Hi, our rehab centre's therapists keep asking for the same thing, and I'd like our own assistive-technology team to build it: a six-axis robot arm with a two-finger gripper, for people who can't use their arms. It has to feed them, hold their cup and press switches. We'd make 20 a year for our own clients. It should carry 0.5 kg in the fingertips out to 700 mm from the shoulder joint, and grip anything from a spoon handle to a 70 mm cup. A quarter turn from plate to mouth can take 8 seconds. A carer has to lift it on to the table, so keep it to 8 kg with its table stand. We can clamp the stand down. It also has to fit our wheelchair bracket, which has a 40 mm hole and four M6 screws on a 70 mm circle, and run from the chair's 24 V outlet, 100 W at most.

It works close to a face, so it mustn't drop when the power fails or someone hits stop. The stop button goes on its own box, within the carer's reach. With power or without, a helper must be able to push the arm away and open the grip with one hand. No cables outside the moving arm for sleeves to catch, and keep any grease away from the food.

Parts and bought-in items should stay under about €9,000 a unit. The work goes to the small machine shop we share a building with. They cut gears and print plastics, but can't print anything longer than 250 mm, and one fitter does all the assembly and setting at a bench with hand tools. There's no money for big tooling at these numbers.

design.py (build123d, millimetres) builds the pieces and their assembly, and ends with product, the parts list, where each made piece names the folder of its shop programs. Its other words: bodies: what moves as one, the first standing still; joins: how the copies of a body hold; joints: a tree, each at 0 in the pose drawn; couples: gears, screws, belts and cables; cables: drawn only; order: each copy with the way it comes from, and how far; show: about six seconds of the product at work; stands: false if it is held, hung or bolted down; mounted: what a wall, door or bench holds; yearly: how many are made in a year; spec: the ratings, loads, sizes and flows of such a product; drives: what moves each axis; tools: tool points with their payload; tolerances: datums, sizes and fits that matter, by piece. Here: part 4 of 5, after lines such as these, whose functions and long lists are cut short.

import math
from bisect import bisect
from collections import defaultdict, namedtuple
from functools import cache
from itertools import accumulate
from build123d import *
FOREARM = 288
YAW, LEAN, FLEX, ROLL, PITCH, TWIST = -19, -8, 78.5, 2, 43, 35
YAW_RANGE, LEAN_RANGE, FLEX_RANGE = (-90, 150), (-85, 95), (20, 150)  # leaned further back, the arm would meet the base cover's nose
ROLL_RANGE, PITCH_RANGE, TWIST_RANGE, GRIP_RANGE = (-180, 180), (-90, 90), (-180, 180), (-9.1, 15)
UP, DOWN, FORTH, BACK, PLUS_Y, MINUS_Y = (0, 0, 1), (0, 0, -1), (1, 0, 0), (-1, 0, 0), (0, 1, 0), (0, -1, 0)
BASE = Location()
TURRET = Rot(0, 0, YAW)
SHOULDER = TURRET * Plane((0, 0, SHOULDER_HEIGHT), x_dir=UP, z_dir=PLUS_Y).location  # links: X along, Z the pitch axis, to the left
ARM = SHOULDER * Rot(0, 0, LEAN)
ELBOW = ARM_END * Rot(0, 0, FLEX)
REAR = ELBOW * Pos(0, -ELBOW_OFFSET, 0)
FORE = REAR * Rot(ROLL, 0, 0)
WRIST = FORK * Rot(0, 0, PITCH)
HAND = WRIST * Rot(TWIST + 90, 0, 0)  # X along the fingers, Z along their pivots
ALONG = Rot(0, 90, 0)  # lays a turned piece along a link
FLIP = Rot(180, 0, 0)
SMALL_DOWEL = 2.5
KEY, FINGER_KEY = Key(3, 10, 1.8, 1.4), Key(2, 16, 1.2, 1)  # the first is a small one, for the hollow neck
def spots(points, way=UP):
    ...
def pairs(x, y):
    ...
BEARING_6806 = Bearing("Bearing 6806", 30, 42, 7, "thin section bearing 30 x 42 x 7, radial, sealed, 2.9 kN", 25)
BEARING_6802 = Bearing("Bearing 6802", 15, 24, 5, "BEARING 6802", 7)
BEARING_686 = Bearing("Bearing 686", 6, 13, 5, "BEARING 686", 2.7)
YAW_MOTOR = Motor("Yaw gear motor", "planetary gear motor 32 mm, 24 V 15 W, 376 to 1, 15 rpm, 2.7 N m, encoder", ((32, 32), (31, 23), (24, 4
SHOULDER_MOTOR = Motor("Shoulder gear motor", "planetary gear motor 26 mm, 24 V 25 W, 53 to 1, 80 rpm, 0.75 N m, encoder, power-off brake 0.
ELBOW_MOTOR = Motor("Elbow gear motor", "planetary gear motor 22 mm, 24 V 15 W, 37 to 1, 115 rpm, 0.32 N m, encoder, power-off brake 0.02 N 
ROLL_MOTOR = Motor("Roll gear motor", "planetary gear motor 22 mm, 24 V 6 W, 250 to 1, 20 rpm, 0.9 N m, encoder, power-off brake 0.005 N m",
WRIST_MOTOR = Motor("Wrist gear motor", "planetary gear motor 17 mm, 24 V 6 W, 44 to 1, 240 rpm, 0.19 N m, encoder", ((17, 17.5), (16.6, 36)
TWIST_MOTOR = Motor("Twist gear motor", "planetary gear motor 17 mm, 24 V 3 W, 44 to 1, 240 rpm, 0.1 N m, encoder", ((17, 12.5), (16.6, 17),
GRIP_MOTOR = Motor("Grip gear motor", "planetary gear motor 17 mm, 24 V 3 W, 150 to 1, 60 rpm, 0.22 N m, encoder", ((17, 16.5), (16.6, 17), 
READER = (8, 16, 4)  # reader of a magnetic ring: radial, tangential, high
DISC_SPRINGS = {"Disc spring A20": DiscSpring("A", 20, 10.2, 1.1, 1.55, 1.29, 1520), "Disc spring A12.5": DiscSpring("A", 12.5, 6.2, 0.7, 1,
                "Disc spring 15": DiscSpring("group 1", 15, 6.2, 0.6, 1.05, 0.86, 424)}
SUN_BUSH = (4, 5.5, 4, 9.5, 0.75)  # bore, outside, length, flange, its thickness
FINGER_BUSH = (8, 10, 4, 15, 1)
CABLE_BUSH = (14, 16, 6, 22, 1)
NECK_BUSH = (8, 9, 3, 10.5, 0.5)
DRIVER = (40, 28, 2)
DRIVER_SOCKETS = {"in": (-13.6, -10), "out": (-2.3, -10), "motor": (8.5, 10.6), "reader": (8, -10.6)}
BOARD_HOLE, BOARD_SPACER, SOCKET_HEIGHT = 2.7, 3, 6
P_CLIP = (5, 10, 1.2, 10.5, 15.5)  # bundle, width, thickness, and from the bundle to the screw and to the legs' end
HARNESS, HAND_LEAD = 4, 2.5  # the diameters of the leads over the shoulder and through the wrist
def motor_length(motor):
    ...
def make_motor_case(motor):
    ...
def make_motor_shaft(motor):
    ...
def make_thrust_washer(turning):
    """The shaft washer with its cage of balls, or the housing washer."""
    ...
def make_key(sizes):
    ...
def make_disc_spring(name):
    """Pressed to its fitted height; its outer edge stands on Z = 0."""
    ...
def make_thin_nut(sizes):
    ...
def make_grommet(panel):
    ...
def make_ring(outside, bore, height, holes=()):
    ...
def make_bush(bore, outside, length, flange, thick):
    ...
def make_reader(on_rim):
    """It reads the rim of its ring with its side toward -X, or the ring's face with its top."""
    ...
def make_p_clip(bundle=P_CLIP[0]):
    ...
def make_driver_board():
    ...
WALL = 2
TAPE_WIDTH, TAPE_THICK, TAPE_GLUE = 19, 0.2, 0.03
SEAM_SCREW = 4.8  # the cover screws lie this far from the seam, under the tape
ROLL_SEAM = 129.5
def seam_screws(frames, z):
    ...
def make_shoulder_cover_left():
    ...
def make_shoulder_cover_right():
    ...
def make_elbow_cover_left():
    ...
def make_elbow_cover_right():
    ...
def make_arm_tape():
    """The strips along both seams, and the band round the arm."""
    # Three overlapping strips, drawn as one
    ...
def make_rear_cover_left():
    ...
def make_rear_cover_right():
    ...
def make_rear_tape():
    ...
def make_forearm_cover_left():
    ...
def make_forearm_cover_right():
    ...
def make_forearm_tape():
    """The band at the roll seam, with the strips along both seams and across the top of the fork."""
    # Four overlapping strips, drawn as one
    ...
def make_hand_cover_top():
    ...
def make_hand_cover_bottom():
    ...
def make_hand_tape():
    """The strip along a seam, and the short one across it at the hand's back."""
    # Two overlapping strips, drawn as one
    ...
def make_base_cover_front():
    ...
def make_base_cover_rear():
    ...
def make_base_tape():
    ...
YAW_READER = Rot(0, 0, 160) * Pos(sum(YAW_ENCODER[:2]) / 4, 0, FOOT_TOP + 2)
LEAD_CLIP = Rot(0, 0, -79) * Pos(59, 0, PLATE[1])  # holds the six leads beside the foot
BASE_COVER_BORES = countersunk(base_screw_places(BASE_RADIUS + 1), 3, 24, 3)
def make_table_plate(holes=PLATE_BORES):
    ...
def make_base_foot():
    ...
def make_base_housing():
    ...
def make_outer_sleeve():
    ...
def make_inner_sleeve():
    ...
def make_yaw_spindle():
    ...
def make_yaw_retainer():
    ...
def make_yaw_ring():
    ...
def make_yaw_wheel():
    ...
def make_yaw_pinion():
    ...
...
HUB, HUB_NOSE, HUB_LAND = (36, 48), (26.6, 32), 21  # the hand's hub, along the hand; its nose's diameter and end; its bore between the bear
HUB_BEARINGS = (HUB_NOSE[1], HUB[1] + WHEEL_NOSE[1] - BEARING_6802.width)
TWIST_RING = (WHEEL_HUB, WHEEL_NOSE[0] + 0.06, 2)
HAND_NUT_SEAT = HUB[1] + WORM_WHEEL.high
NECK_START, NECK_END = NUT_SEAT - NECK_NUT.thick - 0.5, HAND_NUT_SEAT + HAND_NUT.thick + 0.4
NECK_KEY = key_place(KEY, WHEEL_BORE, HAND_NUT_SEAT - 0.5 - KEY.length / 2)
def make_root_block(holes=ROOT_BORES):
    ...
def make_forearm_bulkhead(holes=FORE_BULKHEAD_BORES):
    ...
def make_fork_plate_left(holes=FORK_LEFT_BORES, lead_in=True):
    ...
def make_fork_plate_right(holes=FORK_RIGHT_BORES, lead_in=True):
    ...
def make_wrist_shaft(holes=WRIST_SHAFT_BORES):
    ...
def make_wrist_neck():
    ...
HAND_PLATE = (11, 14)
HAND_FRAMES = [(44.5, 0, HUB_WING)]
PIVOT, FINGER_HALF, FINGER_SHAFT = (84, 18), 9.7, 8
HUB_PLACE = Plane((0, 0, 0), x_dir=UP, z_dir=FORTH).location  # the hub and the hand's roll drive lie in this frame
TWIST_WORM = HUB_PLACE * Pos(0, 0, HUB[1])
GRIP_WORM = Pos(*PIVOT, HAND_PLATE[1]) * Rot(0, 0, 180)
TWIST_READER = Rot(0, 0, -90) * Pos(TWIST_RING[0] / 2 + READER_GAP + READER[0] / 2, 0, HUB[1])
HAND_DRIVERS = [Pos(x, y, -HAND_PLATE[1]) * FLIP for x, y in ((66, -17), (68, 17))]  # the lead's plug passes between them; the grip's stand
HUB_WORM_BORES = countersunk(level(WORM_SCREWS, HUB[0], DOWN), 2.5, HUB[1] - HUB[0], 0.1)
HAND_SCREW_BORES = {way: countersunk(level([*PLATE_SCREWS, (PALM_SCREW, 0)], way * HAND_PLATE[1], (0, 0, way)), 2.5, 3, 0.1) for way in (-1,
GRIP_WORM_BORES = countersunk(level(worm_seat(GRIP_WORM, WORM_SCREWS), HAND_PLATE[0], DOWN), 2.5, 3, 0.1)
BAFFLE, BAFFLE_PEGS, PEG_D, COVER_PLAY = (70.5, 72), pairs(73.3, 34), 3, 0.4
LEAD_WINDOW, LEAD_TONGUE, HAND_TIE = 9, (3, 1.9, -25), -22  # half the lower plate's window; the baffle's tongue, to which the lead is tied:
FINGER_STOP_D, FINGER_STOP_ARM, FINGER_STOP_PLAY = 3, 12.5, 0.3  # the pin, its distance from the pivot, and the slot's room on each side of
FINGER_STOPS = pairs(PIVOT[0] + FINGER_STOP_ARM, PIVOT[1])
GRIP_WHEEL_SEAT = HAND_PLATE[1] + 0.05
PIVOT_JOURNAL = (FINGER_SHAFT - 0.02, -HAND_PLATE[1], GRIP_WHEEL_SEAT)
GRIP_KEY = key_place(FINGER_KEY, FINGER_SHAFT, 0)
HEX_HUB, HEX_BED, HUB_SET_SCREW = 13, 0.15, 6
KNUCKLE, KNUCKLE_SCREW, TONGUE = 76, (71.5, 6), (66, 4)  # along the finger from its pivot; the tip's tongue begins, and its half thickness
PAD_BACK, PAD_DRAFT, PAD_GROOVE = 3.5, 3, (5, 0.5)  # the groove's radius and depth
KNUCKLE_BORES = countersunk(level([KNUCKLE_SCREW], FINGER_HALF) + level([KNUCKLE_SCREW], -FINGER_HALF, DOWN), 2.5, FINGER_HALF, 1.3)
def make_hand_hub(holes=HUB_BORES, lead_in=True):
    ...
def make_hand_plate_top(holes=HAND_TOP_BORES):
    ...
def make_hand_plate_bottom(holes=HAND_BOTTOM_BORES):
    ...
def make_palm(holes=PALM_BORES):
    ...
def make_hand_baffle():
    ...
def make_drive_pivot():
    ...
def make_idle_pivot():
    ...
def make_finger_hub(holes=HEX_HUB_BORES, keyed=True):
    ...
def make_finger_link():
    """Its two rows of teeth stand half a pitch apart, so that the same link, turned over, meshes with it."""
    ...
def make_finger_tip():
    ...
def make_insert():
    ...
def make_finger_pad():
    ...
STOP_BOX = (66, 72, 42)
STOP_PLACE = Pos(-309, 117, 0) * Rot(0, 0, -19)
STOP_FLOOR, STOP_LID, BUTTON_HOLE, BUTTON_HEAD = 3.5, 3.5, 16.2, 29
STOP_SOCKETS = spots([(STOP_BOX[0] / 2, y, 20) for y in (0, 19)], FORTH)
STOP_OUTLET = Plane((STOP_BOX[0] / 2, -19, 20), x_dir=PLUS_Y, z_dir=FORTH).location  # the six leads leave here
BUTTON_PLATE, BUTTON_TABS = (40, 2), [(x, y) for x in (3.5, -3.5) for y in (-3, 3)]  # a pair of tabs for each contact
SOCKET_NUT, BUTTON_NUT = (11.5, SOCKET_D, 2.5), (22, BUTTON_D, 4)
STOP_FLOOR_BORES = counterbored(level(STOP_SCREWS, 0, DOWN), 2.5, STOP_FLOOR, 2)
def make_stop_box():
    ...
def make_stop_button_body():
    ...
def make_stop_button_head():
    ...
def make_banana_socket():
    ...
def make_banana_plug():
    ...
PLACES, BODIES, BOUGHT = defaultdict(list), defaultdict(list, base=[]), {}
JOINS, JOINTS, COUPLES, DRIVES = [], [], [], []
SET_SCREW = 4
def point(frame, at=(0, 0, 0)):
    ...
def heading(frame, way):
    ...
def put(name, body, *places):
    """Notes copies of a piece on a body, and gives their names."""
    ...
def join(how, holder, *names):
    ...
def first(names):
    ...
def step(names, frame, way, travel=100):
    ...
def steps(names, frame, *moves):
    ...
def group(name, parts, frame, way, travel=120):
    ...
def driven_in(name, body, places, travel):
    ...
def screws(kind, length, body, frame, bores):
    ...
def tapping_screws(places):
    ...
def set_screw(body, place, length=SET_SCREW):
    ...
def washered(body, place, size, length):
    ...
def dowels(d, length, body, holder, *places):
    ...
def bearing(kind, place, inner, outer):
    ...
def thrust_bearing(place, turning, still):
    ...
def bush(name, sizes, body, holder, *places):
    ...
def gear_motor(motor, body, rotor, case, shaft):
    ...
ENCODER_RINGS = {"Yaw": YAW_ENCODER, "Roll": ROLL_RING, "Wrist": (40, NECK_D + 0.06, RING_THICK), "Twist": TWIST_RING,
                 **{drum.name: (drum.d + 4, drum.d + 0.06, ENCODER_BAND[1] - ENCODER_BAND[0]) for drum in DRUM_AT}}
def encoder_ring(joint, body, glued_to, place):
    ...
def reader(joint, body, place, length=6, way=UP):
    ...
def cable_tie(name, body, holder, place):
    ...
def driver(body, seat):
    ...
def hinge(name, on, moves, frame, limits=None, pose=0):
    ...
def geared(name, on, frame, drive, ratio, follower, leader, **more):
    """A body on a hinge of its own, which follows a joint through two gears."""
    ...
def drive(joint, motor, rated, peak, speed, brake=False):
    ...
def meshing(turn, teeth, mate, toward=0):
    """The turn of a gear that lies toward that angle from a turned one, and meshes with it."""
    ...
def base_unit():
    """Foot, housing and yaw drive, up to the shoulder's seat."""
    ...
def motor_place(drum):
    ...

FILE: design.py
def drum_unit(drum, yoke, body, seat, ring_turn, sense, rating):
    """The steps that fill a yoke's drum, and those that add its motor. ring_turn: the yoke's turn in the upper arm; sense: its sign against the joint's."""
    name, joint, frame = drum.name, drum.name.lower(), ARM * Pos(DRUM_AT[drum], 0, 0)
    ratio, half_pitch = RING_TEETH / PLANET_TEETH, 180 / SUN_TEETH
    cage, shaft, rotor = f"{joint} carrier", f"{joint} sun shaft", f"{joint} rotor"
    cage_turn = half_pitch - ratio * ring_turn
    shaft_turn = cage_turn + half_pitch - ratio * (ring_turn - cage_turn)
    on_cage, on_shaft = frame * Rot(0, 0, cage_turn), frame * Rot(0, 0, shaft_turn)
    sides = (seat * Pos(0, 0, RIGHT_PLATE[1] + RING_GAP), seat * Pos(0, 0, LEFT_PLATE[0] - RING_GAP) * FLIP)
    rings = [put(f"{name} bearing ring", body, side) for side in sides]
    shut = [step(ring, side, DOWN) + screws("Cap", 10, body, side, bearing_ring_bores(drum)[:4]) + step(bearing(drum.bearing, side, "arm", body), side, DOWN) for ring, side in zip(rings, sides)]

    hub, sun, carrier = put(f"{name} output hub", "arm", frame), put(f"{name} sun", cage, on_cage), put(f"{name} carrier", cage, on_cage)
    sun_shaft = put(f"{name} sun shaft", shaft, on_shaft)
    slow, fast = [], []
    for k, (x, y) in enumerate(planet_places(drum), 1):
        slow += put(f"{name} slow planet", f"{joint} slow planet {k}", frame * Pos(x, y, 0) * Rot(0, 0, ratio * ring_turn))
        geared(f"{joint} slow planet {k}", "arm", frame * Pos(x, y, 0), joint, ratio * sense, slow[-1:], yoke, planet=True)
    geared(cage, "arm", frame, f"{joint} slow planet 1", -1, sun, slow)
    for k, (x, y) in enumerate(planet_places(drum), 1):
        fast += put(f"{name} fast planet", f"{joint} fast planet {k}", on_cage * Pos(x, y, 0) * Rot(0, 0, ratio * (ring_turn - cage_turn)))
        geared(f"{joint} fast planet {k}", cage, on_cage * Pos(x, y, 0), joint, ratio * (1 + ratio) * sense, fast[-1:], yoke, planet=True)
    geared(shaft, "arm", frame, f"{joint} fast planet 1", -(2 + ratio) / (1 + ratio), sun_shaft, fast, planet=True)

    output = (first(hub) + step(bush("Bush 4", SUN_BUSH, "arm", hub, frame * Pos(0, 0, OUTPUT_FACE) * FLIP), frame, DOWN, 20)
              + step(dowels(drum.pin, 20, "arm", hub, *(frame * Pos(x, y, SECOND_STAGE[0] + 0.2) for x, y in planet_places(drum))), frame, DOWN, 30))
    caged = first(carrier) + step(sun, frame, UP, 30) + step(dowels(FIRST_PIN, 8, cage, carrier, *(on_cage * Pos(x, y, CARRIER[1] - 8) for x, y in planet_places(drum))), frame, DOWN, 20)
    entry = (first(put(f"{name} input hub", "arm", frame)) + step(bearing(BEARING_686, frame * Pos(0, 0, boss_end(drum)), shaft, "arm"), frame, DOWN, 20)
             + step(put(f"{name} sun sleeve", shaft, on_shaft), frame, UP, 40) + step(bearing(BEARING_686, frame * Pos(0, 0, INPUT_FACE - BEARING_686.width), shaft, "arm"), frame, UP, 20) + step(sun_shaft, frame, UP, 60))
    filling = (shut[1] + step(encoder_ring(name, body, rings[1], seat * Pos(0, 0, ENCODER_BAND[0])), frame, UP, 30) + group(f"{joint} output", output, frame, UP) + step(slow, frame, DOWN, 60)
               + group(f"{joint} cage", caged, frame, DOWN) + step(fast, frame, DOWN, 60) + shut[0]
               + step(dowels(drum.stop_pin, 10, body, rings[0], seat * Pos(drum.circle / 2, 0, RIGHT_PLATE[0] + 0.6)), frame, DOWN, 30) + group(f"{joint} input", entry, frame, DOWN))

    housing, apex = frame * Rot(0, 0, drum.motor_angle), Pos(0, 0, bevel_apex(drum))
    bevel_ratio = BEVEL_TEETH[1] / BEVEL_TEETH[0]
    on_rotor = housing * apex * ALONG * Rot(0, 0, bevel_ratio * (shaft_turn - drum.motor_angle - 180 / BEVEL_TEETH[1]) % (360 / BEVEL_TEETH[0]))
    motor = gear_motor(drum.motor, "arm", rotor, motor_place(drum), on_rotor * Pos(0, 0, drum.motor_face) * FLIP)
    wheel, pinion = put(f"{name} bevel wheel", shaft, on_shaft * apex * FLIP), put(f"{name} bevel pinion", rotor, on_rotor)
    top = pinion_screw(drum).position
    BOUGHT[f"{name} bevel wheel"] = {"bought": f"bevel gear, module {drum.bevel}, {BEVEL_TEETH[1]} teeth, steel, bore 6, faced on both sides", "material": "steel C45", "finish": "blackened steel"}
    BOUGHT[f"{name} bevel pinion"] = {"bought": f"bevel gear, module {drum.bevel}, {BEVEL_TEETH[0]} teeth, steel, D bore {drum.motor.shaft}", "material": "steel C45", "finish": "blackened steel",
                                      "threads": [{"male": False, "d": 3, "pitch": 0.5, "from": [BEVEL_HUB[0] * drum.bevel / 2, 0, top.Z], "to": [drum.motor.shaft / 2, 0, top.Z]}]}
    geared(rotor, "arm", on_rotor, shaft, bevel_ratio, pinion, wheel)
    drive(joint, motor, *rating, True)
    geared_motor = first(motor) + step(put(f"{name} bevel housing", "arm", housing), housing, BACK, 40) + screws("Cap", 8, "arm", housing, bevel_motor_bores(drum))
    geared_motor += steps(pinion, housing, (-16, 0, 0), (0, 0, -40)) + set_screw(rotor, on_rotor * pinion_screw(drum))
    shim, inner, _, outer, spring, washer = (on_shaft * apex * FLIP * Pos(0, 0, z) for z in clutch_levels(drum))
    stack = [put("Bevel shim", shaft, shim), put(f"{name} clutch disc", shaft, inner), wheel, put(f"{name} clutch disc", shaft, outer), put(drum.clutch.spring, shaft, spring)]
    powering = (group(f"{joint} motor", geared_motor, frame, DOWN) + screws("Cap", 10, "arm", housing, bevel_screw_bores(drum)) + [s for piece in stack for s in step(piece, frame, DOWN, 40)]
                + washered(shaft, washer, 3, 6))
    return filling, powering


def upper_arm():
    shoulder, elbow = put("Shoulder yoke", "turret", SHOULDER), put("Elbow yoke", "rear forearm", ELBOW)
    hinge("shoulder", "turret", "arm", ARM, LEAN_RANGE, LEAN)
    hinge("elbow", "arm", "rear forearm", ELBOW, FLEX_RANGE, FLEX)
    lower = drum_unit(SHOULDER_DRUM, shoulder, "turret", SHOULDER * Rot(0, 0, SHOULDER_PIN), -LEAN, -1, (17, 22, 15))
    upper = drum_unit(ELBOW_DRUM, elbow, "rear forearm", ELBOW * Rot(0, 0, ELBOW_PIN), FLEX, 1, (7, 9.5, 22))
    plate, grommet = put("Arm plate left", "arm", ARM), put("Harness grommet", "arm", ARM * Pos(*GROMMET_AT, LEFT_PLATE[0]))
    join("snap", plate, grommet)
    left = (first(plate) + step(grommet, ARM, UP, 20) + [s for drum, place in ARM_READERS.items() for s in reader(drum.name, "arm", ARM * place, 5)]
            + step(put("Bulkhead", "arm", *(ARM * Pos(x - BULKHEAD_THICK / 2, y, 0) * ACROSS for x, y, _ in ARM_FRAMES)), ARM, DOWN, 30) + screws("Countersunk", 8, "arm", ARM, LEFT_PLATE_SCREW_BORES))
    right = first(put("Arm plate right", "arm", ARM)) + [s for seat in ARM_DRIVERS for s in driver("arm", ARM * seat)]
    ties = [s for joint, (frame, _) in TIED.items() for s in cable_tie(joint, "arm", f"Bulkhead-{ARM_FRAMES.index(frame) + 1}", ARM * Pos(frame[0], frame[1] - BULKHEAD_FLANK, TIE_HEIGHT) * ACROSS)]
    clip = step(put("Harness clip", "arm", ARM * HARNESS_CLIP), ARM, UP, 20) + washered("arm", ARM * HARNESS_CLIP * Pos(P_CLIP[3], 0, 2 * P_CLIP[2]), 4, 6)
    bench = (first(shoulder) + set_screw("turret", SHOULDER * GREASE_SCREW) + lower[0] + group("left frame", left, ARM, UP) + screws("Countersunk", 10, "arm", ARM, LEFT_HUB_BORES[SHOULDER_DRUM])
             + group("elbow drum", first(elbow) + upper[0], ARM, DOWN) + screws("Countersunk", 10, "arm", ARM, LEFT_HUB_BORES[ELBOW_DRUM])
             + group("right frame", right, ARM, DOWN) + screws("Countersunk", 8, "arm", ARM, RIGHT_PLATE_SCREW_BORES) + lower[1] + upper[1])
    feet = screws("Cap", 12, "turret", SHOULDER, SHOULDER_FOOT_BORES)[0]["put"]
    footed = steps(feet[:2], TURRET, (0, 0, 14), (-80, 0, 0)) + steps(feet[2:], TURRET, (0, 0, 14), (80, 0, 0))
    return group("upper arm", bench, BASE, UP, 30) + footed + ties + clip

def roll_unit():
    body, still, turning = "rear forearm", REAR * ALONG, FORE * ALONG
    axis, ring = still * Pos(ROLL_CENTRES, 0, 0), turning * Pos(0, 0, ROLL_WHEEL.low - CLAMP_THICK)
    rotor = axis * Rot(0, 0, meshing(ROLL, ROLL_WHEEL.teeth, ROLL_PINION.teeth))
    motor = gear_motor(ROLL_MOTOR, body, "roll rotor", axis * Pos(0, 0, ROLL_BACK), rotor * Pos(0, 0, ROLL_BACK))
    pinion, wheel = put("Roll pinion", "roll rotor", rotor), put("Roll wheel", "forearm", turning)
    rear, front = (bearing(BEARING_6806, still * Pos(0, 0, z), "forearm", body) for z in ROLL_BEARINGS)
    hinge("roll", body, "forearm", still * Pos(0, 0, ROLL_SEAM), ROLL_RANGE, ROLL)
    geared("roll rotor", body, axis * Pos(0, 0, ROLL_BACK), "roll", -ROLL_WHEEL.teeth / ROLL_PINION.teeth, pinion, wheel)
    drive("roll", motor, 1.9, 2.8, 45, True)
    mount, clamp = put("Roll motor plate", body, still), put("Roll clamp ring", "forearm", ring)
    deck, sleeve = put("Roll pinion bridge", body, still), put("Pinion bush", body, axis * Pos(0, 0, BRIDGE_DECK[0]))
    join("press", deck, sleeve)
    bridge = group("roll pinion bridge", first(deck) + step(sleeve, still, DOWN, 30), still, UP, 30) + screws("Cap", 12, body, still, BRIDGE_SCREW_BORES)
    plate = (first(mount) + step(dowels(SMALL_DOWEL, 8, body, mount, *(still * Pos(x, y, ROLL_FACE - 8.5) for x, y in ROLL_PLATE_DOWELS)), still, DOWN, 20)
             + step(bush("Cable bush", CABLE_BUSH, body, mount, still * Pos(0, 0, ROLL_BACK) * FLIP), still, DOWN, 20) + step(motor, still, DOWN, 40)
             + screws("Cap", 6, body, still, ROLL_MOTOR_BORES) + step(pinion, still, UP, 30) + screws("Set", SET_SCREW, "roll rotor", rotor, ROLL_PINION_BORES) + bridge + reader("Roll", body, still * ROLL_READER))
    housing = (first(put("Roll housing", body, still)) + step(front, still, UP, 30) + step(rear, still, DOWN, 50) + step(put("Roll spindle", "forearm", turning), still, UP, 60)
               + step(wheel, still, DOWN, 50) + step(clamp, still, DOWN, 30) + screws("Countersunk", 20, "forearm", ring, ROLL_CLAMP_BORES) + step(encoder_ring("Roll", "forearm", clamp, ring), still, DOWN, 30))
    return (group("roll motor plate", plate, still, UP) + screws("Countersunk", 12, body, still, ROLL_YOKE_BORES)
            + [{"group": "roll housing", "steps": housing}] + steps(["@roll housing"], still, (0, 0, 1.1), (-2.5, 0, 0), (0, 0, 80))
            + screws("Cap", 12, body, still, ROLL_PLATE_SCREW_BORES) + driver(body, ELBOW * ROLL_DRIVER)
            + step(put("Rear cover right", body, REAR), REAR, DOWN) + step(put("Rear cover left", body, REAR), REAR, UP) + screws("Countersunk", 8, body, REAR, REAR_COVER_BORES))


def worm_unit(joint, motor_kind, body, frame, wheel, wheel_place, sense, rating):
    """The steps that build a worm unit on the bench. sense: the wheel's turn in frame against the joint's."""
    x, y, _ = heading(frame.inverse() * wheel_place, FORTH)
    axis, rotor = frame * WORM_AXIS, f"{joint} rotor"
    on_rotor = axis * Rot(0, 0, WORM_WHEEL.teeth * (90 - math.degrees(math.atan2(y, x))))
    bracket, worm = put("Worm bracket", body, frame), put("Worm", rotor, on_rotor)
    motor = gear_motor(motor_kind, body, rotor, axis * Pos(0, 0, -WORM_FACE), on_rotor * Pos(0, 0, -WORM_FACE))
    geared(rotor, body, axis, joint, -WORM_WHEEL.teeth * sense, worm, wheel)
    drive(joint, motor, *rating)
    unit = first(bracket) + screws("Cap", 6, body, frame, WORM_MOTOR_BORES)  # they go in ahead of the worm, and draw the motor home
    for (name, (_, length)), side, end in zip(WORM_BUSHES.items(), (axis * FLIP, axis), (WORM_FACE, WORM_TAIL)):
        sleeve = put(name, body, side * Pos(0, 0, end - length))
        join("press", bracket, sleeve)
        unit += step(sleeve, side, UP, 10) + step(thrust_bearing(side * Pos(0, 0, WORM_LENGTH / 2), rotor, body), frame, MINUS_Y, 20)
    return unit + step(worm, frame, MINUS_Y, 20) + step(put("Worm shim", body, axis * FLIP * Pos(0, 0, WORM_GAP)), frame, MINUS_Y, 20) + step(motor, frame, FORTH, 40)


def worm_dowels(length, body, seat, frame):
    return dowels(SMALL_DOWEL, length, body, seat, *(frame * Pos(x, y, 3 - length) for x, y in WORM_DOWELS))


def worm_clutch(body, place):
    """The wheel, and the steps that fill its shaft; place: the wheel's frame."""
    disc = place * Pos(0, 0, WORM_WHEEL.low) * FLIP
    stack = [put("Clutch worm wheel", body, place), put("Worm clutch disc", body, disc), put(CLUTCH_SPRING, body, disc * Pos(0, 0, CLUTCH_THICK)),
             put("Clutch nut", body, disc * Pos(0, 0, CLUTCH_THICK + DISC_SPRINGS[CLUTCH_SPRING].fitted))]
    return stack[0], [s for piece in stack for s in step(piece, place, DOWN, 50)]


def forearm():
    body, root, frame, on_shaft = "forearm", FORE * Pos(ROOT_FACE, 0, 0) * ACROSS, FORE * WRIST_WORM, WRIST * Pos(0, 0, FORK_PLATE[0]) * FLIP
    hinge("wrist", body, "wrist", WRIST, PITCH_RANGE, PITCH)
    plates, forks = {-1: put("Fork plate right", body, FORE), 1: put("Fork plate left", body, FORE)}, {}
    for way, plate in plates.items():
        face = FORE * (BASE if way > 0 else FLIP) * Pos(0, 0, FORK_PLATE[0])
        forks[way] = (first(plate) + step(bearing(WRIST_BEARINGS[way][0], face * Pos(FOREARM, 0, 0), "wrist", body), face, DOWN, 20)
                      + step(dowels(3, 10, body, plate, *(face * Pos(x, y, FORK_THICK - 10) for x, y in FORK_DOWELS)), face, DOWN, 20))
    shaft, (wheel, clutch) = put("Wrist shaft", "wrist", WRIST), worm_clutch("wrist", on_shaft)
    cross = first(shaft) + clutch + step(encoder_ring("Wrist", "wrist", shaft, WRIST * Pos(0, 0, WRIST_RING)), FORE, DOWN, 30)
    right = forks[-1] + reader("Wrist", body, FORE * WRIST_READER) + driver(body, FORE * WRIST_DRIVER) + cable_tie("Wrist", body, plates[-1][0], FORE * Pos(WRIST_TIE, 0, -FORK_PLATE[1]) * HUB_PLACE)
    left = (forks[1] + group("cross shaft", cross, FORE, DOWN) + [{"group": "wrist worm", "steps": worm_unit("wrist", WRIST_MOTOR, body, frame, wheel, on_shaft, -1, (1.9, 2.8, 45))}]
            + steps(["@wrist worm"], frame, (0, 10, 0), (0, 0, 70)) + step(worm_dowels(8, body, plates[1], frame), frame, DOWN, 20) + screws("Countersunk", 10, body, FORE, WRIST_WORM_BORES))
    return (step(put("Root block", body, root), FORE, FORTH, 30) + screws("Cap", 12, body, root, ROOT_SCREW_BORES)
            + group("right fork", right, FORE, DOWN) + step(put("Forearm bulkhead", body, FORE * Pos(FORE_FRAMES[1][0] - BULKHEAD_THICK / 2, 0, 0) * ACROSS), FORE, UP)
            + screws("Countersunk", 12, body, FORE, FORK_SCREW_BORES[-1]) + group("left fork", left, FORE, UP) + screws("Countersunk", 12, body, FORE, FORK_SCREW_BORES[1]))


def finger(body, place):
    link, tip, pad = put("Finger link", body, place), put("Finger tip", body, place), put("Finger pad", body, place * Pos(0, PAD_BACK, 0) * Rot(90, 0, 0))
    hub = put("Finger hub", body, place)
    join("glue", tip, pad)
    join("glue", link, hub)
    inserts = driven_in("Insert", body, [place * Pos(*KNUCKLE_SCREW, 0) * side * Pos(0, 0, TONGUE[1]) for side in (BASE, FLIP)], 20)
    join("press", tip, *(one["put"] for one in inserts))  # knurled, and melted in with a hot tip
    parts = first(tip) + inserts + step(link, place, BACK, 40) + screws("Countersunk", 8, body, place, KNUCKLE_BORES) + step(pad, place, MINUS_Y, 20) + step(hub, place, UP, 30)
    return link, group(body, parts, place, PLUS_Y, 60)


def hand():
    body, hub, on_neck, twist, grip = "hand", HAND * HUB_PLACE, WRIST * ALONG, HAND * TWIST_WORM, HAND * GRIP_WORM
    pivots = {"driven finger": HAND * Pos(PIVOT[0], PIVOT[1], 0), "idle finger": HAND * Pos(PIVOT[0], -PIVOT[1], 0) * FLIP}
    hinge("twist", "wrist", body, on_neck * Pos(0, 0, HUB[0]), TWIST_RANGE, TWIST)
    hinge("grip", body, "driven finger", pivots["driven finger"], GRIP_RANGE)
    hinge("idle finger", body, "idle finger", pivots["idle finger"], GRIP_RANGE)
    centre, top, bottom = put("Hand hub", body, hub), put("Hand plate top", body, HAND), put("Hand plate bottom", body, HAND)
    (driven, driven_steps), (idle, idle_steps) = (finger(*pivot) for pivot in pivots.items())
    COUPLES.append({"follows": "idle finger", "drive": "grip", "ratio": 1, "between": idle + driven})

    seat, neck = on_neck * Pos(0, 0, HUB[1]), put("Wrist neck", "wrist", on_neck)
    wheel = put("Worm wheel", "wrist", seat)
    ringed = first(wheel) + step(encoder_ring("Twist", "wrist", wheel, seat * Pos(0, 0, WHEEL_NOSE[2] - TWIST_RING[2])), hub, DOWN, 20)
    lined = first(neck) + [s for mouth in (on_neck * Pos(0, 0, NECK_START) * FLIP, on_neck * Pos(0, 0, NECK_END)) for s in step(bush("Neck bush", NECK_BUSH, "wrist", neck, mouth), mouth, UP, 10)]
    core = (first(centre) + [s for z, way in zip(HUB_BEARINGS, (DOWN, UP)) for s in step(bearing(BEARING_6802, hub * Pos(0, 0, z), "wrist", body), hub, way, 30)]
            + step(worm_dowels(6, body, centre, twist), twist, UP, 20) + group("twist worm", worm_unit("twist", TWIST_MOTOR, body, twist, wheel, seat, -1, (1, 1.5, 45)), twist, UP, 40)
            + screws("Countersunk", 16, body, hub, HUB_WORM_BORES) + [{"group": "twist wheel", "steps": ringed}] + steps(["@twist wheel"], twist, (0, -2.3, 0), (0, 0, 40))
            + group("neck", lined, hub, DOWN) + step(put("Key", "wrist", on_neck * NECK_KEY), hub, UP, 30) + step(put("Hand nut", "wrist", on_neck * Pos(0, 0, HAND_NUT_SEAT)), hub, UP, 20)
            + reader("Twist", body, hub * TWIST_READER, way=FORTH))

    bushed = lambda plate, way: step(bush("Bush 8", FINGER_BUSH, body, plate, *(HAND * Pos(x, y, way * HAND_PLATE[0]) * (FLIP if way > 0 else BASE) for x, y in pairs(*PIVOT))), HAND, (0, 0, -way), 20)
    lower = first(bottom) + bushed(bottom, -1) + [s for place in HAND_DRIVERS for s in driver(body, HAND * place)]
    pivot = pivots["driven finger"]
    seat, key = pivot * Pos(0, 0, GRIP_WHEEL_SEAT), pivot * GRIP_KEY
    wheel, clutch = worm_clutch("driven finger", seat)
    stops = dowels(FINGER_STOP_D, 2 * HAND_PLATE[1], body, top, *(HAND * Pos(x, y, -HAND_PLATE[1]) for x, y in FINGER_STOPS))
    upper = (first(top) + bushed(top, 1) + step(stops, HAND, UP, 40) + group("drive pivot", first(put("Drive pivot", "driven finger", pivot)) + clutch, HAND, UP, 60)
             + group("grip worm", worm_unit("grip", GRIP_MOTOR, body, grip, wheel, seat, 1, (2.2, 3.3, 10)), grip, PLUS_Y, 40) + step(worm_dowels(6, body, top, grip), grip, DOWN, 40)
             + screws("Countersunk", 8, body, HAND, GRIP_WORM_BORES) + steps(put("Finger key", "driven finger", key), key, (0, 0, 4), (0, 20, 0)))

    parts = (core + group("lower hand plate", lower, HAND, DOWN) + step(put("Palm", body, HAND), HAND, UP, 60) + screws("Countersunk", 8, body, HAND, HAND_SCREW_BORES[-1]) + driven_steps + idle_steps
             + step(put("Hand baffle", body, HAND), HAND, UP, 60) + group("upper hand plate", upper, HAND, UP) + screws("Countersunk", 8, body, HAND, HAND_SCREW_BORES[1])
             + step(put("Idle pivot", "idle finger", pivots["idle finger"] * FLIP), HAND, UP, 60)
             + [s for name, place in pivots.items() for s in set_screw(name, place * spots([(0, PIVOT_JOURNAL[0] / 2 + HUB_SET_SCREW, 0)], PLUS_Y)[0], HUB_SET_SCREW)])
    return (group("hand", parts, HAND, FORTH) + steps(put("Neck nut", "wrist", on_neck * Pos(0, 0, NUT_SEAT - NECK_NUT.thick)), WRIST, (-6, 0, 0), (0, -50, 0))
            + cable_tie("Hand", body, "Hand baffle-1", HAND * Pos(BAFFLE[0] + LEAD_TONGUE[0], 0, HAND_TIE) * Rot(0, 0, 180)))


def covers():
    order, tapes = [], []
    for body, frame, halves, frames in (("hand", HAND, ("Hand cover bottom", "Hand cover top"), HAND_FRAMES), ("forearm", FORE, ("Forearm cover right", "Forearm cover left"), FORE_FRAMES),
                                        ("arm", ARM, ("Elbow cover right", "Elbow cover left"), ARM_FRAMES[2:]), ("arm", ARM, ("Shoulder cover right", "Shoulder cover left"), ARM_FRAMES[:2])):
        order += step(put(halves[0], body, frame), frame, DOWN) + step(put(halves[1], body, frame), frame, UP)
        order += screws("Countersunk", 12, body, frame, seam_screws(frames, SEAM_SCREW) + seam_screws(frames, -SEAM_SCREW))
    order += step(put("Base cover rear", "base", BASE), BASE, BACK) + step(put("Base cover front", "base", BASE), BASE, FORTH) + screws("Countersunk", 25, "base", BASE, BASE_COVER_BORES)
    for name, body, cover, places in (("Hand tape left", "hand", "Hand cover top", (HAND,)), ("Hand tape right", "hand", "Hand cover top", (HAND,)), ("Forearm tape", "forearm", "Forearm cover left", (FORE,)),
                                      ("Rear tape", "rear forearm", "Rear cover left", (REAR,)), ("Arm tape", "arm", "Shoulder cover left", (ARM,)), ("Base tape", "base", "Base cover front", (BASE, Rot(0, 0, 180)))):
        BOUGHT[name] = {"bought": f"PVC adhesive tape {TAPE_WIDTH} x {TAPE_THICK}", "material": "PVC", "finish": "#e8e8ec plastic", "flexible": True}
        strips = put(name, body, *places)
        join("glue", [f"{cover}-1"], strips)  # it sticks to every cover along its seam
        order += [{"put": strips, "in_place": "wound"}]  # laid on from the roll, and renewed when a cover comes off
    return order


SUPPLY_PLUG = Pos(-180, 22, 0) * Rot(0, 0, 55)


def stop_box():
    box, top = put("Stop box", "base", STOP_PLACE), STOP_PLACE * Pos(0, 0, STOP_BOX[2])
    button = put("Stop button", "base", top) + put("Stop button head", "base", top)  # drawn released, without the head's travel
    sockets = [put(f"Banana socket {colour}", "base", STOP_PLACE * place) for colour, place in zip(("black", "red"), STOP_SOCKETS)]
    plugs = [put(f"Banana plug {colour}", "base", STOP_PLACE * place) for colour, place in zip(("black", "red"), STOP_SOCKETS)]
    rings = put("Socket nut", "base", *(STOP_PLACE * place * Pos(0, 0, -WALL - SOCKET_NUT[2]) for place in STOP_SOCKETS))
    relief = put("Strain relief bush", "base", STOP_PLACE * STOP_OUTLET)
    join("snap", box, relief)
    for jack, plug in zip(sockets, plugs):
        join("press", jack, plug)  # a spring contact, which pulls out by hand
    parts = (first(box) + step(sockets[0] + sockets[1], STOP_PLACE, FORTH, 30) + steps(rings, STOP_PLACE, (-15, 0, 0), (0, 0, -40)) + step(button, BASE, UP, 60)
             + step(put("Button nut", "base", top * Pos(0, 0, -STOP_LID - BUTTON_NUT[2])), BASE, DOWN, 50) + step(relief, STOP_PLACE, FORTH, 30) + step(put("Stop box floor", "base", STOP_PLACE), BASE, DOWN, 30)
             + tapping_screws([STOP_PLACE * bore.place * Pos(0, 0, -bore.sink) for bore in STOP_FLOOR_BORES]) + step(plugs[0] + plugs[1], STOP_PLACE, FORTH, 30))
    return group("stop box", parts, BASE, UP, 60) + step(put("Supply plug", "base", SUPPLY_PLUG), BASE, UP, 30)


# The harness is made up and tested as one lead from each driver to the next. Its plugs, 6.4 x 4.2, pass every bore; the order leaves the leads out
ORDER = base_unit() + upper_arm() + roll_unit() + forearm() + hand() + covers() + stop_box()

# ---------------------------------------------------------------- cables
# Rails. 24 V from the wheelchair's fused outlet, 3 A with all drives at their limits: supply plug, banana plugs, stop box, red and black lead, main board (3.15 A fuse).
# Motor rail: 24 V, 2.6 A, through the main board's relay; 2 A of it go up the arm. A suppressor behind the relay holds it under 42 V when a joint is pushed round by hand.
# The main board's own 24 V, behind a 0.75 A fuse, stays alive, and feeds the stop button's two contacts, each on its own pair of leads.
# Run line: 24 V, 0.27 A, after the first contact and a test switch. It alone feeds the three brakes, and opens a gate to each H-bridge.
# Logic rail: 24 V, 0.13 A, after the second contact, which also feeds the relay's coil. Each driver makes its 5 V from it, and without that its bridge and its brake's switch are off.
# So either contact stops and brakes the arm, and after a stop no core of the harness is live. The controller reads both lines, and tries the run line for a short before each start.
# The harness has six ETFE cores, wired pin for pin. Motor rail and ground are AWG 22 in the 4 mm leads, 24 in the 3 mm and 26 in the 2.5 mm ones; logic rail, run line and the RS-485 pair are AWG 28.
# Each driver has two harness sockets, wired alike, of 3 A a contact. A plug with 120 ohm ends the bus at the grip's driver.
# An eight-core ribbon joins each gear motor, with its encoder and brake, to its driver; a four-core ribbon joins each ring's reader to that driver.
CABLES = []
BEND = 3.3  # radius, in diameters
EDGE_SOCKET = 2.9  # height of the wires over the main board
RAISED = Pos(0, 0, BOARD_SPACER)
SHOULDER_BOARD, ELBOW_BOARD, ROLL_BOARD, WRIST_BOARD, GRIP_BOARD, TWIST_BOARD = (seat * RAISED for seat in (*ARM_DRIVERS, ROLL_DRIVER, WRIST_DRIVER, *HAND_DRIVERS))


def plug(board, name, rise=13.5):
    """The last corner of a lead, and its end in a driver's socket."""
    x, y = DRIVER_SOCKETS[name]
    return [point(board, (x, y, DRIVER[2] + SOCKET_HEIGHT + z)) for z in (rise, 0)]


def edge(name, aside=0):
    x, y = MAIN_SOCKETS[name]
    return point(MAIN_PLACE, (x + aside, y, MAIN_BOARD[2] + EDGE_SOCKET))


def tied(joint, *along):
    """The harness's corners on each side of a cable tie."""
    (x, y, _), d = TIED[joint]
    return [(x + k, y - BULKHEAD_WINDOW + d / 2 + 0.1, TIE_HEIGHT) for k in along]


def outlet(aside, above):
    return [point(STOP_OUTLET, (aside, above, z)) for z in (-22, 12)]


def clipped(aside, above):
    return [point(LEAD_CLIP, (aside, y, P_CLIP[0] / 2 + P_CLIP[2] + above)) for y in (-9, 9)]


def tail(drum):
    return [point(ARM.inverse() * motor_place(drum), (0, 0, -motor_length(drum.motor) - z)) for z in (0, 8)]


def beside_reader(place, far=8):
    return [point(place, (READER[0] / 2 + x, 0, READER[2] / 2)) for x in (0, far)]


def held(*along):
    """The harness's corners on each side of its clip."""
    return [point(HARNESS_CLIP, (0, -k, HARNESS / 2 + P_CLIP[2])) for k in along]


def cable(d, finish, *runs, bend=0):
    """A cable round its corners; a run is (body, frame, corner, corner, ...)."""
    corners = [(body, Vector(point(frame, corner))) for body, frame, *some in runs for corner in some]
    ways = [(b - a).normalized() for (_, a), (_, b) in zip(corners, corners[1:])]
    marks = [(*corners[0], ways[0])]
    for (body, corner), before, after in zip(corners[1:], ways, ways[1:]):
        half, radius = math.radians(before.get_angle(after)) / 2, bend or BEND * d
        if half > 0.05:
            marks.append((body, corner - before * radius * math.tan(half), before))
        if not 0.05 < half < 0.4:
            marks.append((body, corner + (after - before) * (radius * math.tan(half / 2) / (2 * math.cos(half))), (before + after).normalized()))
        if half > 0.05:
            marks.append((body, corner + after * radius * math.tan(half), after))
    end = (*corners[-1], ways[-1])
    marks = [mark for k, mark in enumerate(marks) if not k or min((mark[1] - marks[k - 1][1]).length, (mark[1] - end[1]).length) > 1] + [end]
    CABLES.append({"d": d, "finish": finish, "through": [[body, [round(v, 2) for v in at], [round(v, 3) for v in way]] for body, at, way in marks]})


SHEATH, RIBBON, RED = "black rubber", "#8d8d92 plastic", "#b82020 plastic"
# Main board to shoulder driver
cable(HARNESS, SHEATH, ("base", BASE, edge("arm"), (69.5, -20.2, 11.5), (50, -20, 11.5), (0, 0, 11.5)),
      ("turret", TURRET, (0, 0, 109), (0, 42, 109), (0, 42, 135)),
      ("arm", ARM, (2, -1.5, 42), *held(-9, 8), (46, -5.5, 41), (58.5, -6.5, 41), *tied("Shoulder", -11, 6.5), *plug(SHOULDER_BOARD, "in")))
# Main board to yaw driver
cable(3, SHEATH, ("base", BASE, edge("yaw"), (69.5, -5, 76.5), (37.5, -5, 76.5), *plug(YAW_DRIVER, "in", 10)))
# Shoulder driver to elbow driver
cable(HARNESS, SHEATH, ("arm", ARM, *plug(SHOULDER_BOARD, "out")[::-1], (146, -22, 18), (176, -24, 18), *plug(ELBOW_BOARD, "in")))
# Elbow driver to roll driver
cable(3, SHEATH, ("arm", ARM, *plug(ELBOW_BOARD, "out")[::-1], *tied("Elbow", -12, 11), (253.5, 10, 5), (277, 5, -1), (280, -33, -3), (312, -31, -3)),
      ("rear forearm", ELBOW, (-13, -27, -3), (-0.5, -53.5, 1), (26, -36.5, 38.5), *plug(ROLL_BOARD, "in", 9.5)))
# Roll driver to wrist driver
cable(3, SHEATH, ("rear forearm", ELBOW, *plug(ROLL_BOARD, "out", 9.5)[::-1], (67.5, -48, 39.5), (68, -48, 0), (90, -48, 0)),
      ("forearm", FORE, (146, 0, 0), *plug(WRIST_BOARD, "in", 12)))
# Wrist driver to twist driver; between its two ties it has slack for the wrist's whole swing
ON_PLATE, ON_TONGUE = HAND_LEAD / 2 + 0.1 - FORK_PLATE[0], BAFFLE[0] - HAND_LEAD / 2 - 0.1
cable(HAND_LEAD, SHEATH, ("forearm", FORE, *plug(WRIST_BOARD, "out", 9)[::-1], (211, -1, -7), (WRIST_TIE - 9, 0, ON_PLATE), (WRIST_TIE + 8, 0, ON_PLATE), (246, 17, -11), (263, 13, -2)),
      ("wrist", WRIST, (-25, 0, 0), (10, 0, 0)),
      ("hand", HAND, (45, 0, 0), (ON_TONGUE, 0, 0), (ON_TONGUE, 0, -32.6), *plug(TWIST_BOARD, "out", 7.6)), bend=3 * HAND_LEAD)
# Twist driver to grip driver
cable(HAND_LEAD, SHEATH, ("hand", HAND, *plug(TWIST_BOARD, "in", 8.5)[::-1], *plug(GRIP_BOARD, "in", 8.5)))
# Yaw motor
cable(1.5, RIBBON, ("base", BASE, (42.6, 14.6, 22), (42.6, 8, 22), (42.5, 5, 54), *plug(YAW_DRIVER, "motor", 5.5)))
# Yaw reader
cable(1.5, RIBBON, ("base", BASE, point(YAW_READER, (-4, 0, 2)), point(YAW_READER, (-12, 0, 2)), (-7, -1, 11.5), (6, -5.5, 11.5), (56, -25.5, 11.5), (56, -32, 27), (42, -32, 34), *plug(YAW_DRIVER, "reader", 5.5)))
# Shoulder motor
cable(1.5, RIBBON, ("arm", ARM, *tail(SHOULDER_DRUM), (159, -19, -22), (158, -18, 8), (140, -15, 9), *plug(SHOULDER_BOARD, "motor", 6)))
# Shoulder reader
cable(1.5, RIBBON, ("arm", ARM, *beside_reader(ARM_READERS[SHOULDER_DRUM], 4.5), (56, -8, 12), (92, -8, 9), *plug(SHOULDER_BOARD, "reader", 6)))
# Elbow motor
cable(1.5, RIBBON, ("arm", ARM, *tail(ELBOW_DRUM), (164, -24, -20), (164, -22, 8), (184, -19, 9), *plug(ELBOW_BOARD, "motor", 6)))
# Elbow reader
cable(1.5, RIBBON, ("arm", ARM, *beside_reader(ARM_READERS[ELBOW_DRUM]), (250, -21, 23), (226, -21, 22), *plug(ELBOW_BOARD, "reader", 6)))
# Roll motor
cable(1.5, RIBBON, ("rear forearm", ELBOW, (10.5, -52, -19.6), (7, -58, -8), (4, -58, 14), (12, -45, 26), (26.5, -42, 33), *plug(ROLL_BOARD, "motor", 6)))
# Roll reader
cable(1.5, RIBBON, ("rear forearm", ELBOW, (82, -52, 12.5), (82, -52, 3.5), (70, -53, 3.5), (69, -55, 33), *plug(ROLL_BOARD, "reader", 5.5)))
# Wrist motor
cable(1.5, RIBBON, ("forearm", FORE, (221.2, -17.6, 7.5), (221.2, -17.6, 1.5), (219, -4, 2), (204, 3, 2), *plug(WRIST_BOARD, "motor", 7)))
# Wrist reader
cable(1.5, RIBBON, ("forearm", FORE, (272, -8, -22.3), (272, -15, -22.3), (228, -15, -20), (217, -6, -11.5), (202, -6, -11), *plug(WRIST_BOARD, "reader", 6)))
# Twist motor
cable(1.5, RIBBON, ("hand", HAND, (57.3, -23.5, 41.4), (57.5, -30, 40.4), (60, -41, 18), (60, -40, -24), (64, -22, -31.5), (78, -14, -30.3), *plug(TWIST_BOARD, "motor", 5.2)))
# Twist reader
cable(1.5, RIBBON, ("hand", HAND, (50, 19.3, 0), (50, 25, 0), (60, 41, -2), (68, 39, -18), (72, 35, -27), *plug(TWIST_BOARD, "reader", 4)))
# Grip motor
cable(1.5, RIBBON, ("hand", HAND, (38.8, -5.5, 23.3), (38.8, -12, 23.3), (46, -34, 21), (65, -40, 16), (65, -39, -19), (69, -34, -27.5), *plug(GRIP_BOARD, "motor", 4.5)))
# Supply, plus
cable(2.2, RED, ("base", STOP_PLACE, (19, 19, 20), (9, 19, 20), *outlet(-1.1, 0), (75, -24, 1.5)),
      ("base", BASE, (-157, 38, 2.5), (-111, -10, 8.5), (-54, -43, 7.5), (-23, -64, 7.5), *clipped(1.1, 0), (45, -49, 7.5), (73, -28, 7.5), (76.5, 9, 9.5), edge("supply", 2)))
# Supply, minus
cable(2.2, SHEATH, ("base", STOP_PLACE, (19, 0, 20), (11, 0, 20), *outlet(1.1, 0), (75, -20, 1.5)),
      ("base", BASE, (-155, 43, 1.5), (-122, 8, 8.5), (-52, -40, 7.5), (-22, -61, 7.5), *clipped(-1.1, 0), (43, -47, 7.5), (68, -28, 7.5), (70, 5, 9.5), edge("supply", -2)))
# Battery lead, plus
cable(2.2, RED, ("base", STOP_PLACE, (69, 19, 20), (95, 19, 20)),
      ("base", BASE, (-140, 55, 24), (-75, 0, 22), (-28, -66, 14), (-32, -100, 8), (-88, -88, 7.5), (-135, -45, 7.5), (-190, -25, 4), point(SUPPLY_PLUG, (-25, -3.6, 4)), point(SUPPLY_PLUG, (0, -3.6, 4))), bend=18)
# Battery lead, minus
cable(2.2, SHEATH, ("base", STOP_PLACE, (69, 0, 20), (95, 0, 20)),
      ("base", BASE, (-165, 35, 18), (-100, -35, 12), (-50, -104, 7.5), (-100, -95.5, 7.5), (-142, -52, 7.5), (-198, -32, 4), point(SUPPLY_PLUG, (-25, 3.6, 4)), point(SUPPLY_PLUG, (0, 3.6, 4))), bend=18)
# Stop loops: out and back for each of the two contacts
for (x, y), finish, side in zip(BUTTON_TABS, (RED, RED, SHEATH, SHEATH), (-0.6, 0.6, -0.6, 0.6)):
    high = math.copysign(1.6, x)
    run = [(-150, 53, 1), (-122, 16, 8), (-50, -36, 7), (-21, -58.6, 10)] if x > 0 else [(-147, 56, 1), (-120, 19.5, 8), (-48, -33, 7), (-20, -57.5, 7)]
    home = [(42, -45, 9.5), (65, -27, 7), (68.5, -4, 13.5)] if x > 0 else [(41, -43, 7), (63, -26, 7), (66.5, -8, 7)]
    cable(1.1, finish, ("base", STOP_PLACE, (x, y, 9.5), (x + side, y, 6), (x + side, -19 + side, 6), (x + side, -19 + side, 20 + high), outlet(side, high)[1], (76, -14 + side - high, 1)),
          ("base", BASE, *((u + side, v + side, w) for u, v, w in run), *clipped(-side, high), *((u - side, v + side, w) for u, v, w in home), edge("stop", math.copysign(2, x) + side / 0.6)))


def copies(name, piece):
    return [place * piece for place in PLACES[name]]

if __name__ == "__main__":
    assembly = Compound(children=[
        *copies("Yaw gear motor", make_motor_case(YAW_MOTOR)),  # Yaw gear motor
        *copies("Yaw gear motor shaft", make_motor_shaft(YAW_MOTOR)),  # Yaw gear motor shaft
        *copies("Yaw pinion", make_yaw_pinion()),  # Yaw pinion
        *copies("Yaw wheel", make_yaw_wheel()),  # Yaw wheel
        *copies("Yaw ring", make_yaw_ring()),  # Yaw ring
        *copies("Yaw retainer", make_yaw_retainer()),  # Yaw retainer
        *copies("Yaw motor plate", make_yaw_motor_plate()),  # Yaw motor plate
        *copies("Base foot", make_base_foot()),  # Base foot
        *copies("Yaw encoder reader", make_reader(False)),  # Yaw encoder reader
        *copies("Shoulder encoder reader", make_reader(True)),  # Shoulder encoder reader
        *copies("Elbow encoder reader", make_reader(True)),  # Elbow encoder reader
        *copies("Roll encoder reader", make_reader(False)),  # Roll encoder reader
        *copies("Wrist encoder reader", make_reader(False)),  # Wrist encoder reader
        *copies("Twist encoder reader", make_reader(True)),  # Twist encoder reader
        *copies("Board carrier", make_board_carrier()),  # Board carrier
        *copies("Main board", make_main_board()),  # Main board
        *copies("Driver board", make_driver_board()),  # Driver board
        *copies("Base housing", make_base_housing()),  # Base housing
        *copies("Outer sleeve", make_outer_sleeve()),  # Outer sleeve
        *copies("Inner sleeve", make_inner_sleeve()),  # Inner sleeve
        *copies("Yaw spindle", make_yaw_spindle()),  # Yaw spindle
        *copies("Yaw encoder ring", make_ring(*ENCODER_RINGS["Yaw"])),  # Yaw encoder ring
        *copies("Cable bush", make_bush(*CABLE_BUSH)),  # Cable bush
        *copies("Table plate", make_table_plate()),  # Table plate
        *copies("P-clip", make_p_clip()),  # P-clip
        *copies("Shoulder yoke", make_shoulder_yoke()),  # Shoulder yoke
        *copies("Elbow yoke", make_elbow_yoke()),  # Elbow yoke
        *copies("Shoulder bearing ring", make_bearing_ring(SHOULDER_DRUM)),  # Shoulder bearing ring
        *copies("Shoulder output hub", make_output_hub(SHOULDER_DRUM)),  # Shoulder output hub
        *copies("Shoulder sun", make_sun(SHOULDER_DRUM)),  # Shoulder sun
        *copies("Shoulder carrier", make_carrier(SHOULDER_DRUM)),  # Shoulder carrier
        *copies("Shoulder sun shaft", make_sun_shaft(SHOULDER_DRUM)),  # Shoulder sun shaft
        *copies("Shoulder slow planet", make_planet(SHOULDER_DRUM, SECOND_STAGE)),  # Shoulder slow planet
        *copies("Shoulder fast planet", make_planet(SHOULDER_DRUM, FIRST_STAGE)),  # Shoulder fast planet
        *copies("Shoulder input hub", make_input_hub(SHOULDER_DRUM)),  # Shoulder input hub
        *copies("Shoulder encoder ring", make_ring(*ENCODER_RINGS["Shoulder"])),  # Shoulder encoder ring
        *copies("Shoulder gear motor", make_motor_case(SHOULDER_MOTOR)),  # Shoulder gear motor
        *copies("Shoulder gear motor shaft", make_motor_shaft(SHOULDER_MOTOR)),  # Shoulder gear motor shaft
        *copies("Shoulder bevel wheel", make_bevel_wheel(SHOULDER_DRUM)),  # Shoulder bevel wheel
        *copies("Shoulder bevel pinion", make_bevel_pinion(SHOULDER_DRUM)),  # Shoulder bevel pinion
        *copies("Shoulder bevel housing", make_bevel_housing(SHOULDER_DRUM)),  # Shoulder bevel housing
        *copies("Shoulder sun sleeve", make_sun_sleeve(SHOULDER_DRUM)),  # Shoulder sun sleeve
        *copies("Shoulder clutch disc", make_clutch_disc(SHOULDER_DRUM)),  # Shoulder clutch disc
        *copies("Elbow bearing ring", make_bearing_ring(ELBOW_DRUM)),  # Elbow bearing ring
        *copies("Elbow output hub", make_output_hub(ELBOW_DRUM)),  # Elbow output hub
        *copies("Elbow sun", make_sun(ELBOW_DRUM)),  # Elbow sun
        *copies("Elbow carrier", make_carrier(ELBOW_DRUM)),  # Elbow carrier
        *copies("Elbow sun shaft", make_sun_shaft(ELBOW_DRUM)),  # Elbow sun shaft
        *copies("Elbow slow planet", make_planet(ELBOW_DRUM, SECOND_STAGE)),  # Elbow slow planet
        *copies("Elbow fast planet", make_planet(ELBOW_DRUM, FIRST_STAGE)),  # Elbow fast planet
        *copies("Elbow input hub", make_input_hub(ELBOW_DRUM)),  # Elbow input hub
        *copies("Elbow encoder ring", make_ring(*ENCODER_RINGS["Elbow"])),  # Elbow encoder ring
        *copies("Elbow gear motor", make_motor_case(ELBOW_MOTOR)),  # Elbow gear motor
        *copies("Elbow gear motor shaft", make_motor_shaft(ELBOW_MOTOR)),  # Elbow gear motor shaft
        *copies("Elbow bevel wheel", make_bevel_wheel(ELBOW_DRUM)),  # Elbow bevel wheel
        *copies("Elbow bevel pinion", make_bevel_pinion(ELBOW_DRUM)),  # Elbow bevel pinion
        *copies("Elbow bevel housing", make_bevel_housing(ELBOW_DRUM)),  # Elbow bevel housing
        *copies("Elbow sun sleeve", make_sun_sleeve(ELBOW_DRUM)),  # Elbow sun sleeve
        *copies("Elbow clutch disc", make_clutch_disc(ELBOW_DRUM)),  # Elbow clutch disc
        *copies("Arm plate left", make_arm_plate_left()),  # Arm plate left
        *copies("Bulkhead", make_bulkhead()),  # Bulkhead
        *copies("Arm plate right", make_arm_plate_right()),  # Arm plate right
        *copies("Shoulder cable tie", make_cable_tie(TIED["Shoulder"][1])),  # Shoulder cable tie
        *copies("Elbow cable tie", make_cable_tie(TIED["Elbow"][1])),  # Elbow cable tie
        *copies("Wrist cable tie", make_cable_tie(HAND_LEAD, FORK_THICK)),  # Wrist cable tie
        *copies("Hand cable tie", make_cable_tie(HAND_LEAD, LEAD_TONGUE[0])),  # Hand cable tie
        *copies("Harness clip", make_p_clip(HARNESS)),  # Harness clip
        *copies("Harness grommet", make_grommet(LEFT_PLATE[1] - LEFT_PLATE[0])),  # Harness grommet
        *copies("Roll gear motor", make_motor_case(ROLL_MOTOR)),  # Roll gear motor
        *copies("Roll gear motor shaft", make_motor_shaft(ROLL_MOTOR)),  # Roll gear motor shaft
        *copies("Roll pinion", make_roll_pinion()),  # Roll pinion
        *copies("Roll pinion bridge", make_roll_pinion_bridge()),  # Roll pinion bridge
        *copies("Pinion bush", make_ring(*PINION_BUSH)),  # Pinion bush
        *copies("Roll wheel", make_roll_wheel()),  # Roll wheel
        *copies("Roll motor plate", make_roll_motor_plate()),  # Roll motor plate
        *copies("Roll housing", make_roll_housing()),  # Roll housing
        *copies("Roll spindle", make_roll_spindle()),  # Roll spindle
        *copies("Roll clamp ring", make_roll_clamp_ring()),  # Roll clamp ring
        *copies("Roll encoder ring", make_ring(*ENCODER_RINGS["Roll"])),  # Roll encoder ring
        *copies("Rear cover right", make_rear_cover_right()),  # Rear cover right
        *copies("Rear cover left", make_rear_cover_left()),  # Rear cover left
        *copies("Worm bracket", make_worm_bracket()),  # Worm bracket
        *copies("Worm", make_worm()),  # Worm
        *copies("Worm wheel", make_worm_wheel()),  # Worm wheel
        *copies("Clutch worm wheel", make_worm_wheel(keyed=False)),  # Clutch worm wheel
        *copies("Worm clutch disc", make_worm_clutch_disc()),  # Worm clutch disc
        *copies("Clutch nut", make_thin_nut(CLUTCH_NUT)),  # Clutch nut
        *copies("Worm shim", make_ring(*WORM_SHIM)),  # Worm shim
        *copies("Bevel shim", make_ring(*BEVEL_SHIM)),  # Bevel shim
        *copies("Disc spring A20", make_disc_spring("Disc spring A20")),  # Disc spring A20
        *copies("Disc spring A12.5", make_disc_spring("Disc spring A12.5")),  # Disc spring A12.5
        *copies("Disc spring 15", make_disc_spring("Disc spring 15")),  # Disc spring 15
        *copies("Thrust bearing shaft washer", make_thrust_washer(True)),  # Thrust bearing shaft washer
        *copies("Thrust bearing housing washer", make_thrust_washer(False)),  # Thrust bearing housing washer
        *copies("Motor bush", make_ring(WORM_BUSH_D, *WORM_BUSHES["Motor bush"])),  # Motor bush
        *copies("Tail bush", make_ring(WORM_BUSH_D, *WORM_BUSHES["Tail bush"])),  # Tail bush
        *copies("Key", make_key(KEY)),  # Key
        *copies("Finger key", make_key(FINGER_KEY)),  # Finger key
        *copies("Wrist gear motor", make_motor_case(WRIST_MOTOR)),  # Wrist gear motor
        *copies("Wrist gear motor shaft", make_motor_shaft(WRIST_MOTOR)),  # Wrist gear motor shaft
        *copies("Wrist shaft", make_wrist_shaft()),  # Wrist shaft
        *copies("Fork plate right", make_fork_plate_right()),  # Fork plate right
        *copies("Fork plate left", make_fork_plate_left()),  # Fork plate left
        *copies("Wrist encoder ring", make_ring(*ENCODER_RINGS["Wrist"])),  # Wrist encoder ring
        *copies("Root block", make_root_block()),  # Root block
        *copies("Forearm bulkhead", make_forearm_bulkhead()),  # Forearm bulkhead
        *copies("Wrist neck", make_wrist_neck()),  # Wrist neck
        *copies("Neck nut", make_thin_nut(NECK_NUT)),  # Neck nut
        *copies("Hand nut", make_thin_nut(HAND_NUT)),  # Hand nut
        *copies("Neck bush", make_bush(*NECK_BUSH)),  # Neck bush
        *copies("Hand plate top", make_hand_plate_top()),  # Hand plate top
        *copies("Hand plate bottom", make_hand_plate_bottom()),  # Hand plate bottom
        *copies("Finger link", make_finger_link()),  # Finger link
        *copies("Finger hub", make_finger_hub()),  # Finger hub
        *copies("Finger tip", make_finger_tip()),  # Finger tip
        *copies("Finger pad", make_finger_pad()),  # Finger pad
        *copies("Insert", make_insert()),  # Insert
        *copies("Twist gear motor", make_motor_case(TWIST_MOTOR)),  # Twist gear motor
        *copies("Twist gear motor shaft", make_motor_shaft(TWIST_MOTOR)),  # Twist gear motor shaft
        *copies("Grip gear motor", make_motor_case(GRIP_MOTOR)),  # Grip gear motor
        *copies("Grip gear motor shaft", make_motor_shaft(GRIP_MOTOR)),  # Grip gear motor shaft
        *copies("Drive pivot", make_drive_pivot()),  # Drive pivot
        *copies("Idle pivot", make_idle_pivot()),  # Idle pivot
        *copies("Hand hub", make_hand_hub()),  # Hand hub
        *copies("Twist encoder ring", make_ring(*ENCODER_RINGS["Twist"])),  # Twist encoder ring
        *copies("Palm", make_palm()),  # Palm
        *copies("Hand baffle", make_hand_baffle()),  # Hand baffle
        *copies("Hand cover bottom", make_hand_cover_bottom()),  # Hand cover bottom
        *copies("Hand cover top", make_hand_cover_top()),  # Hand cover top
        *copies("Forearm cover right", make_forearm_cover_right()),  # Forearm cover right
        *copies("Forearm cover left", make_forearm_cover_left()),  # Forearm cover left
        *copies("Elbow cover right", make_elbow_cover_right()),  # Elbow cover right
        *copies("Elbow cover left", make_elbow_cover_left()),  # Elbow cover left
        *copies("Shoulder cover right", make_shoulder_cover_right()),  # Shoulder cover right
        *copies("Shoulder cover left", make_shoulder_cover_left()),  # Shoulder cover left
        *copies("Base cover rear", make_base_cover_rear()),  # Base cover rear
        *copies("Base cover front", make_base_cover_front()),  # Base cover front
        *copies("Hand tape left", make_hand_tape()),  # Hand tape left
        *copies("Hand tape right", make_hand_tape().mirror(Plane.XZ)),  # Hand tape right
        *copies("Forearm tape", make_forearm_tape()),  # Forearm tape
        *copies("Rear tape", make_rear_tape()),  # Rear tape
        *copies("Arm tape", make_arm_tape()),  # Arm tape
        *copies("Base tape", make_base_tape()),  # Base tape
        *copies("Stop box", make_stop_box()),  # Stop box
        *copies("Stop button", make_stop_button_body()),  # Stop button
        *copies("Stop button head", make_stop_button_head()),  # Stop button head
        *copies("Banana socket black", make_banana_socket()),  # Banana socket black
        *copies("Banana socket red", make_banana_socket()),  # Banana socket red
        *copies("Banana plug black", make_banana_plug()),  # Banana plug black
        *copies("Banana plug red", make_banana_plug()),  # Banana plug red
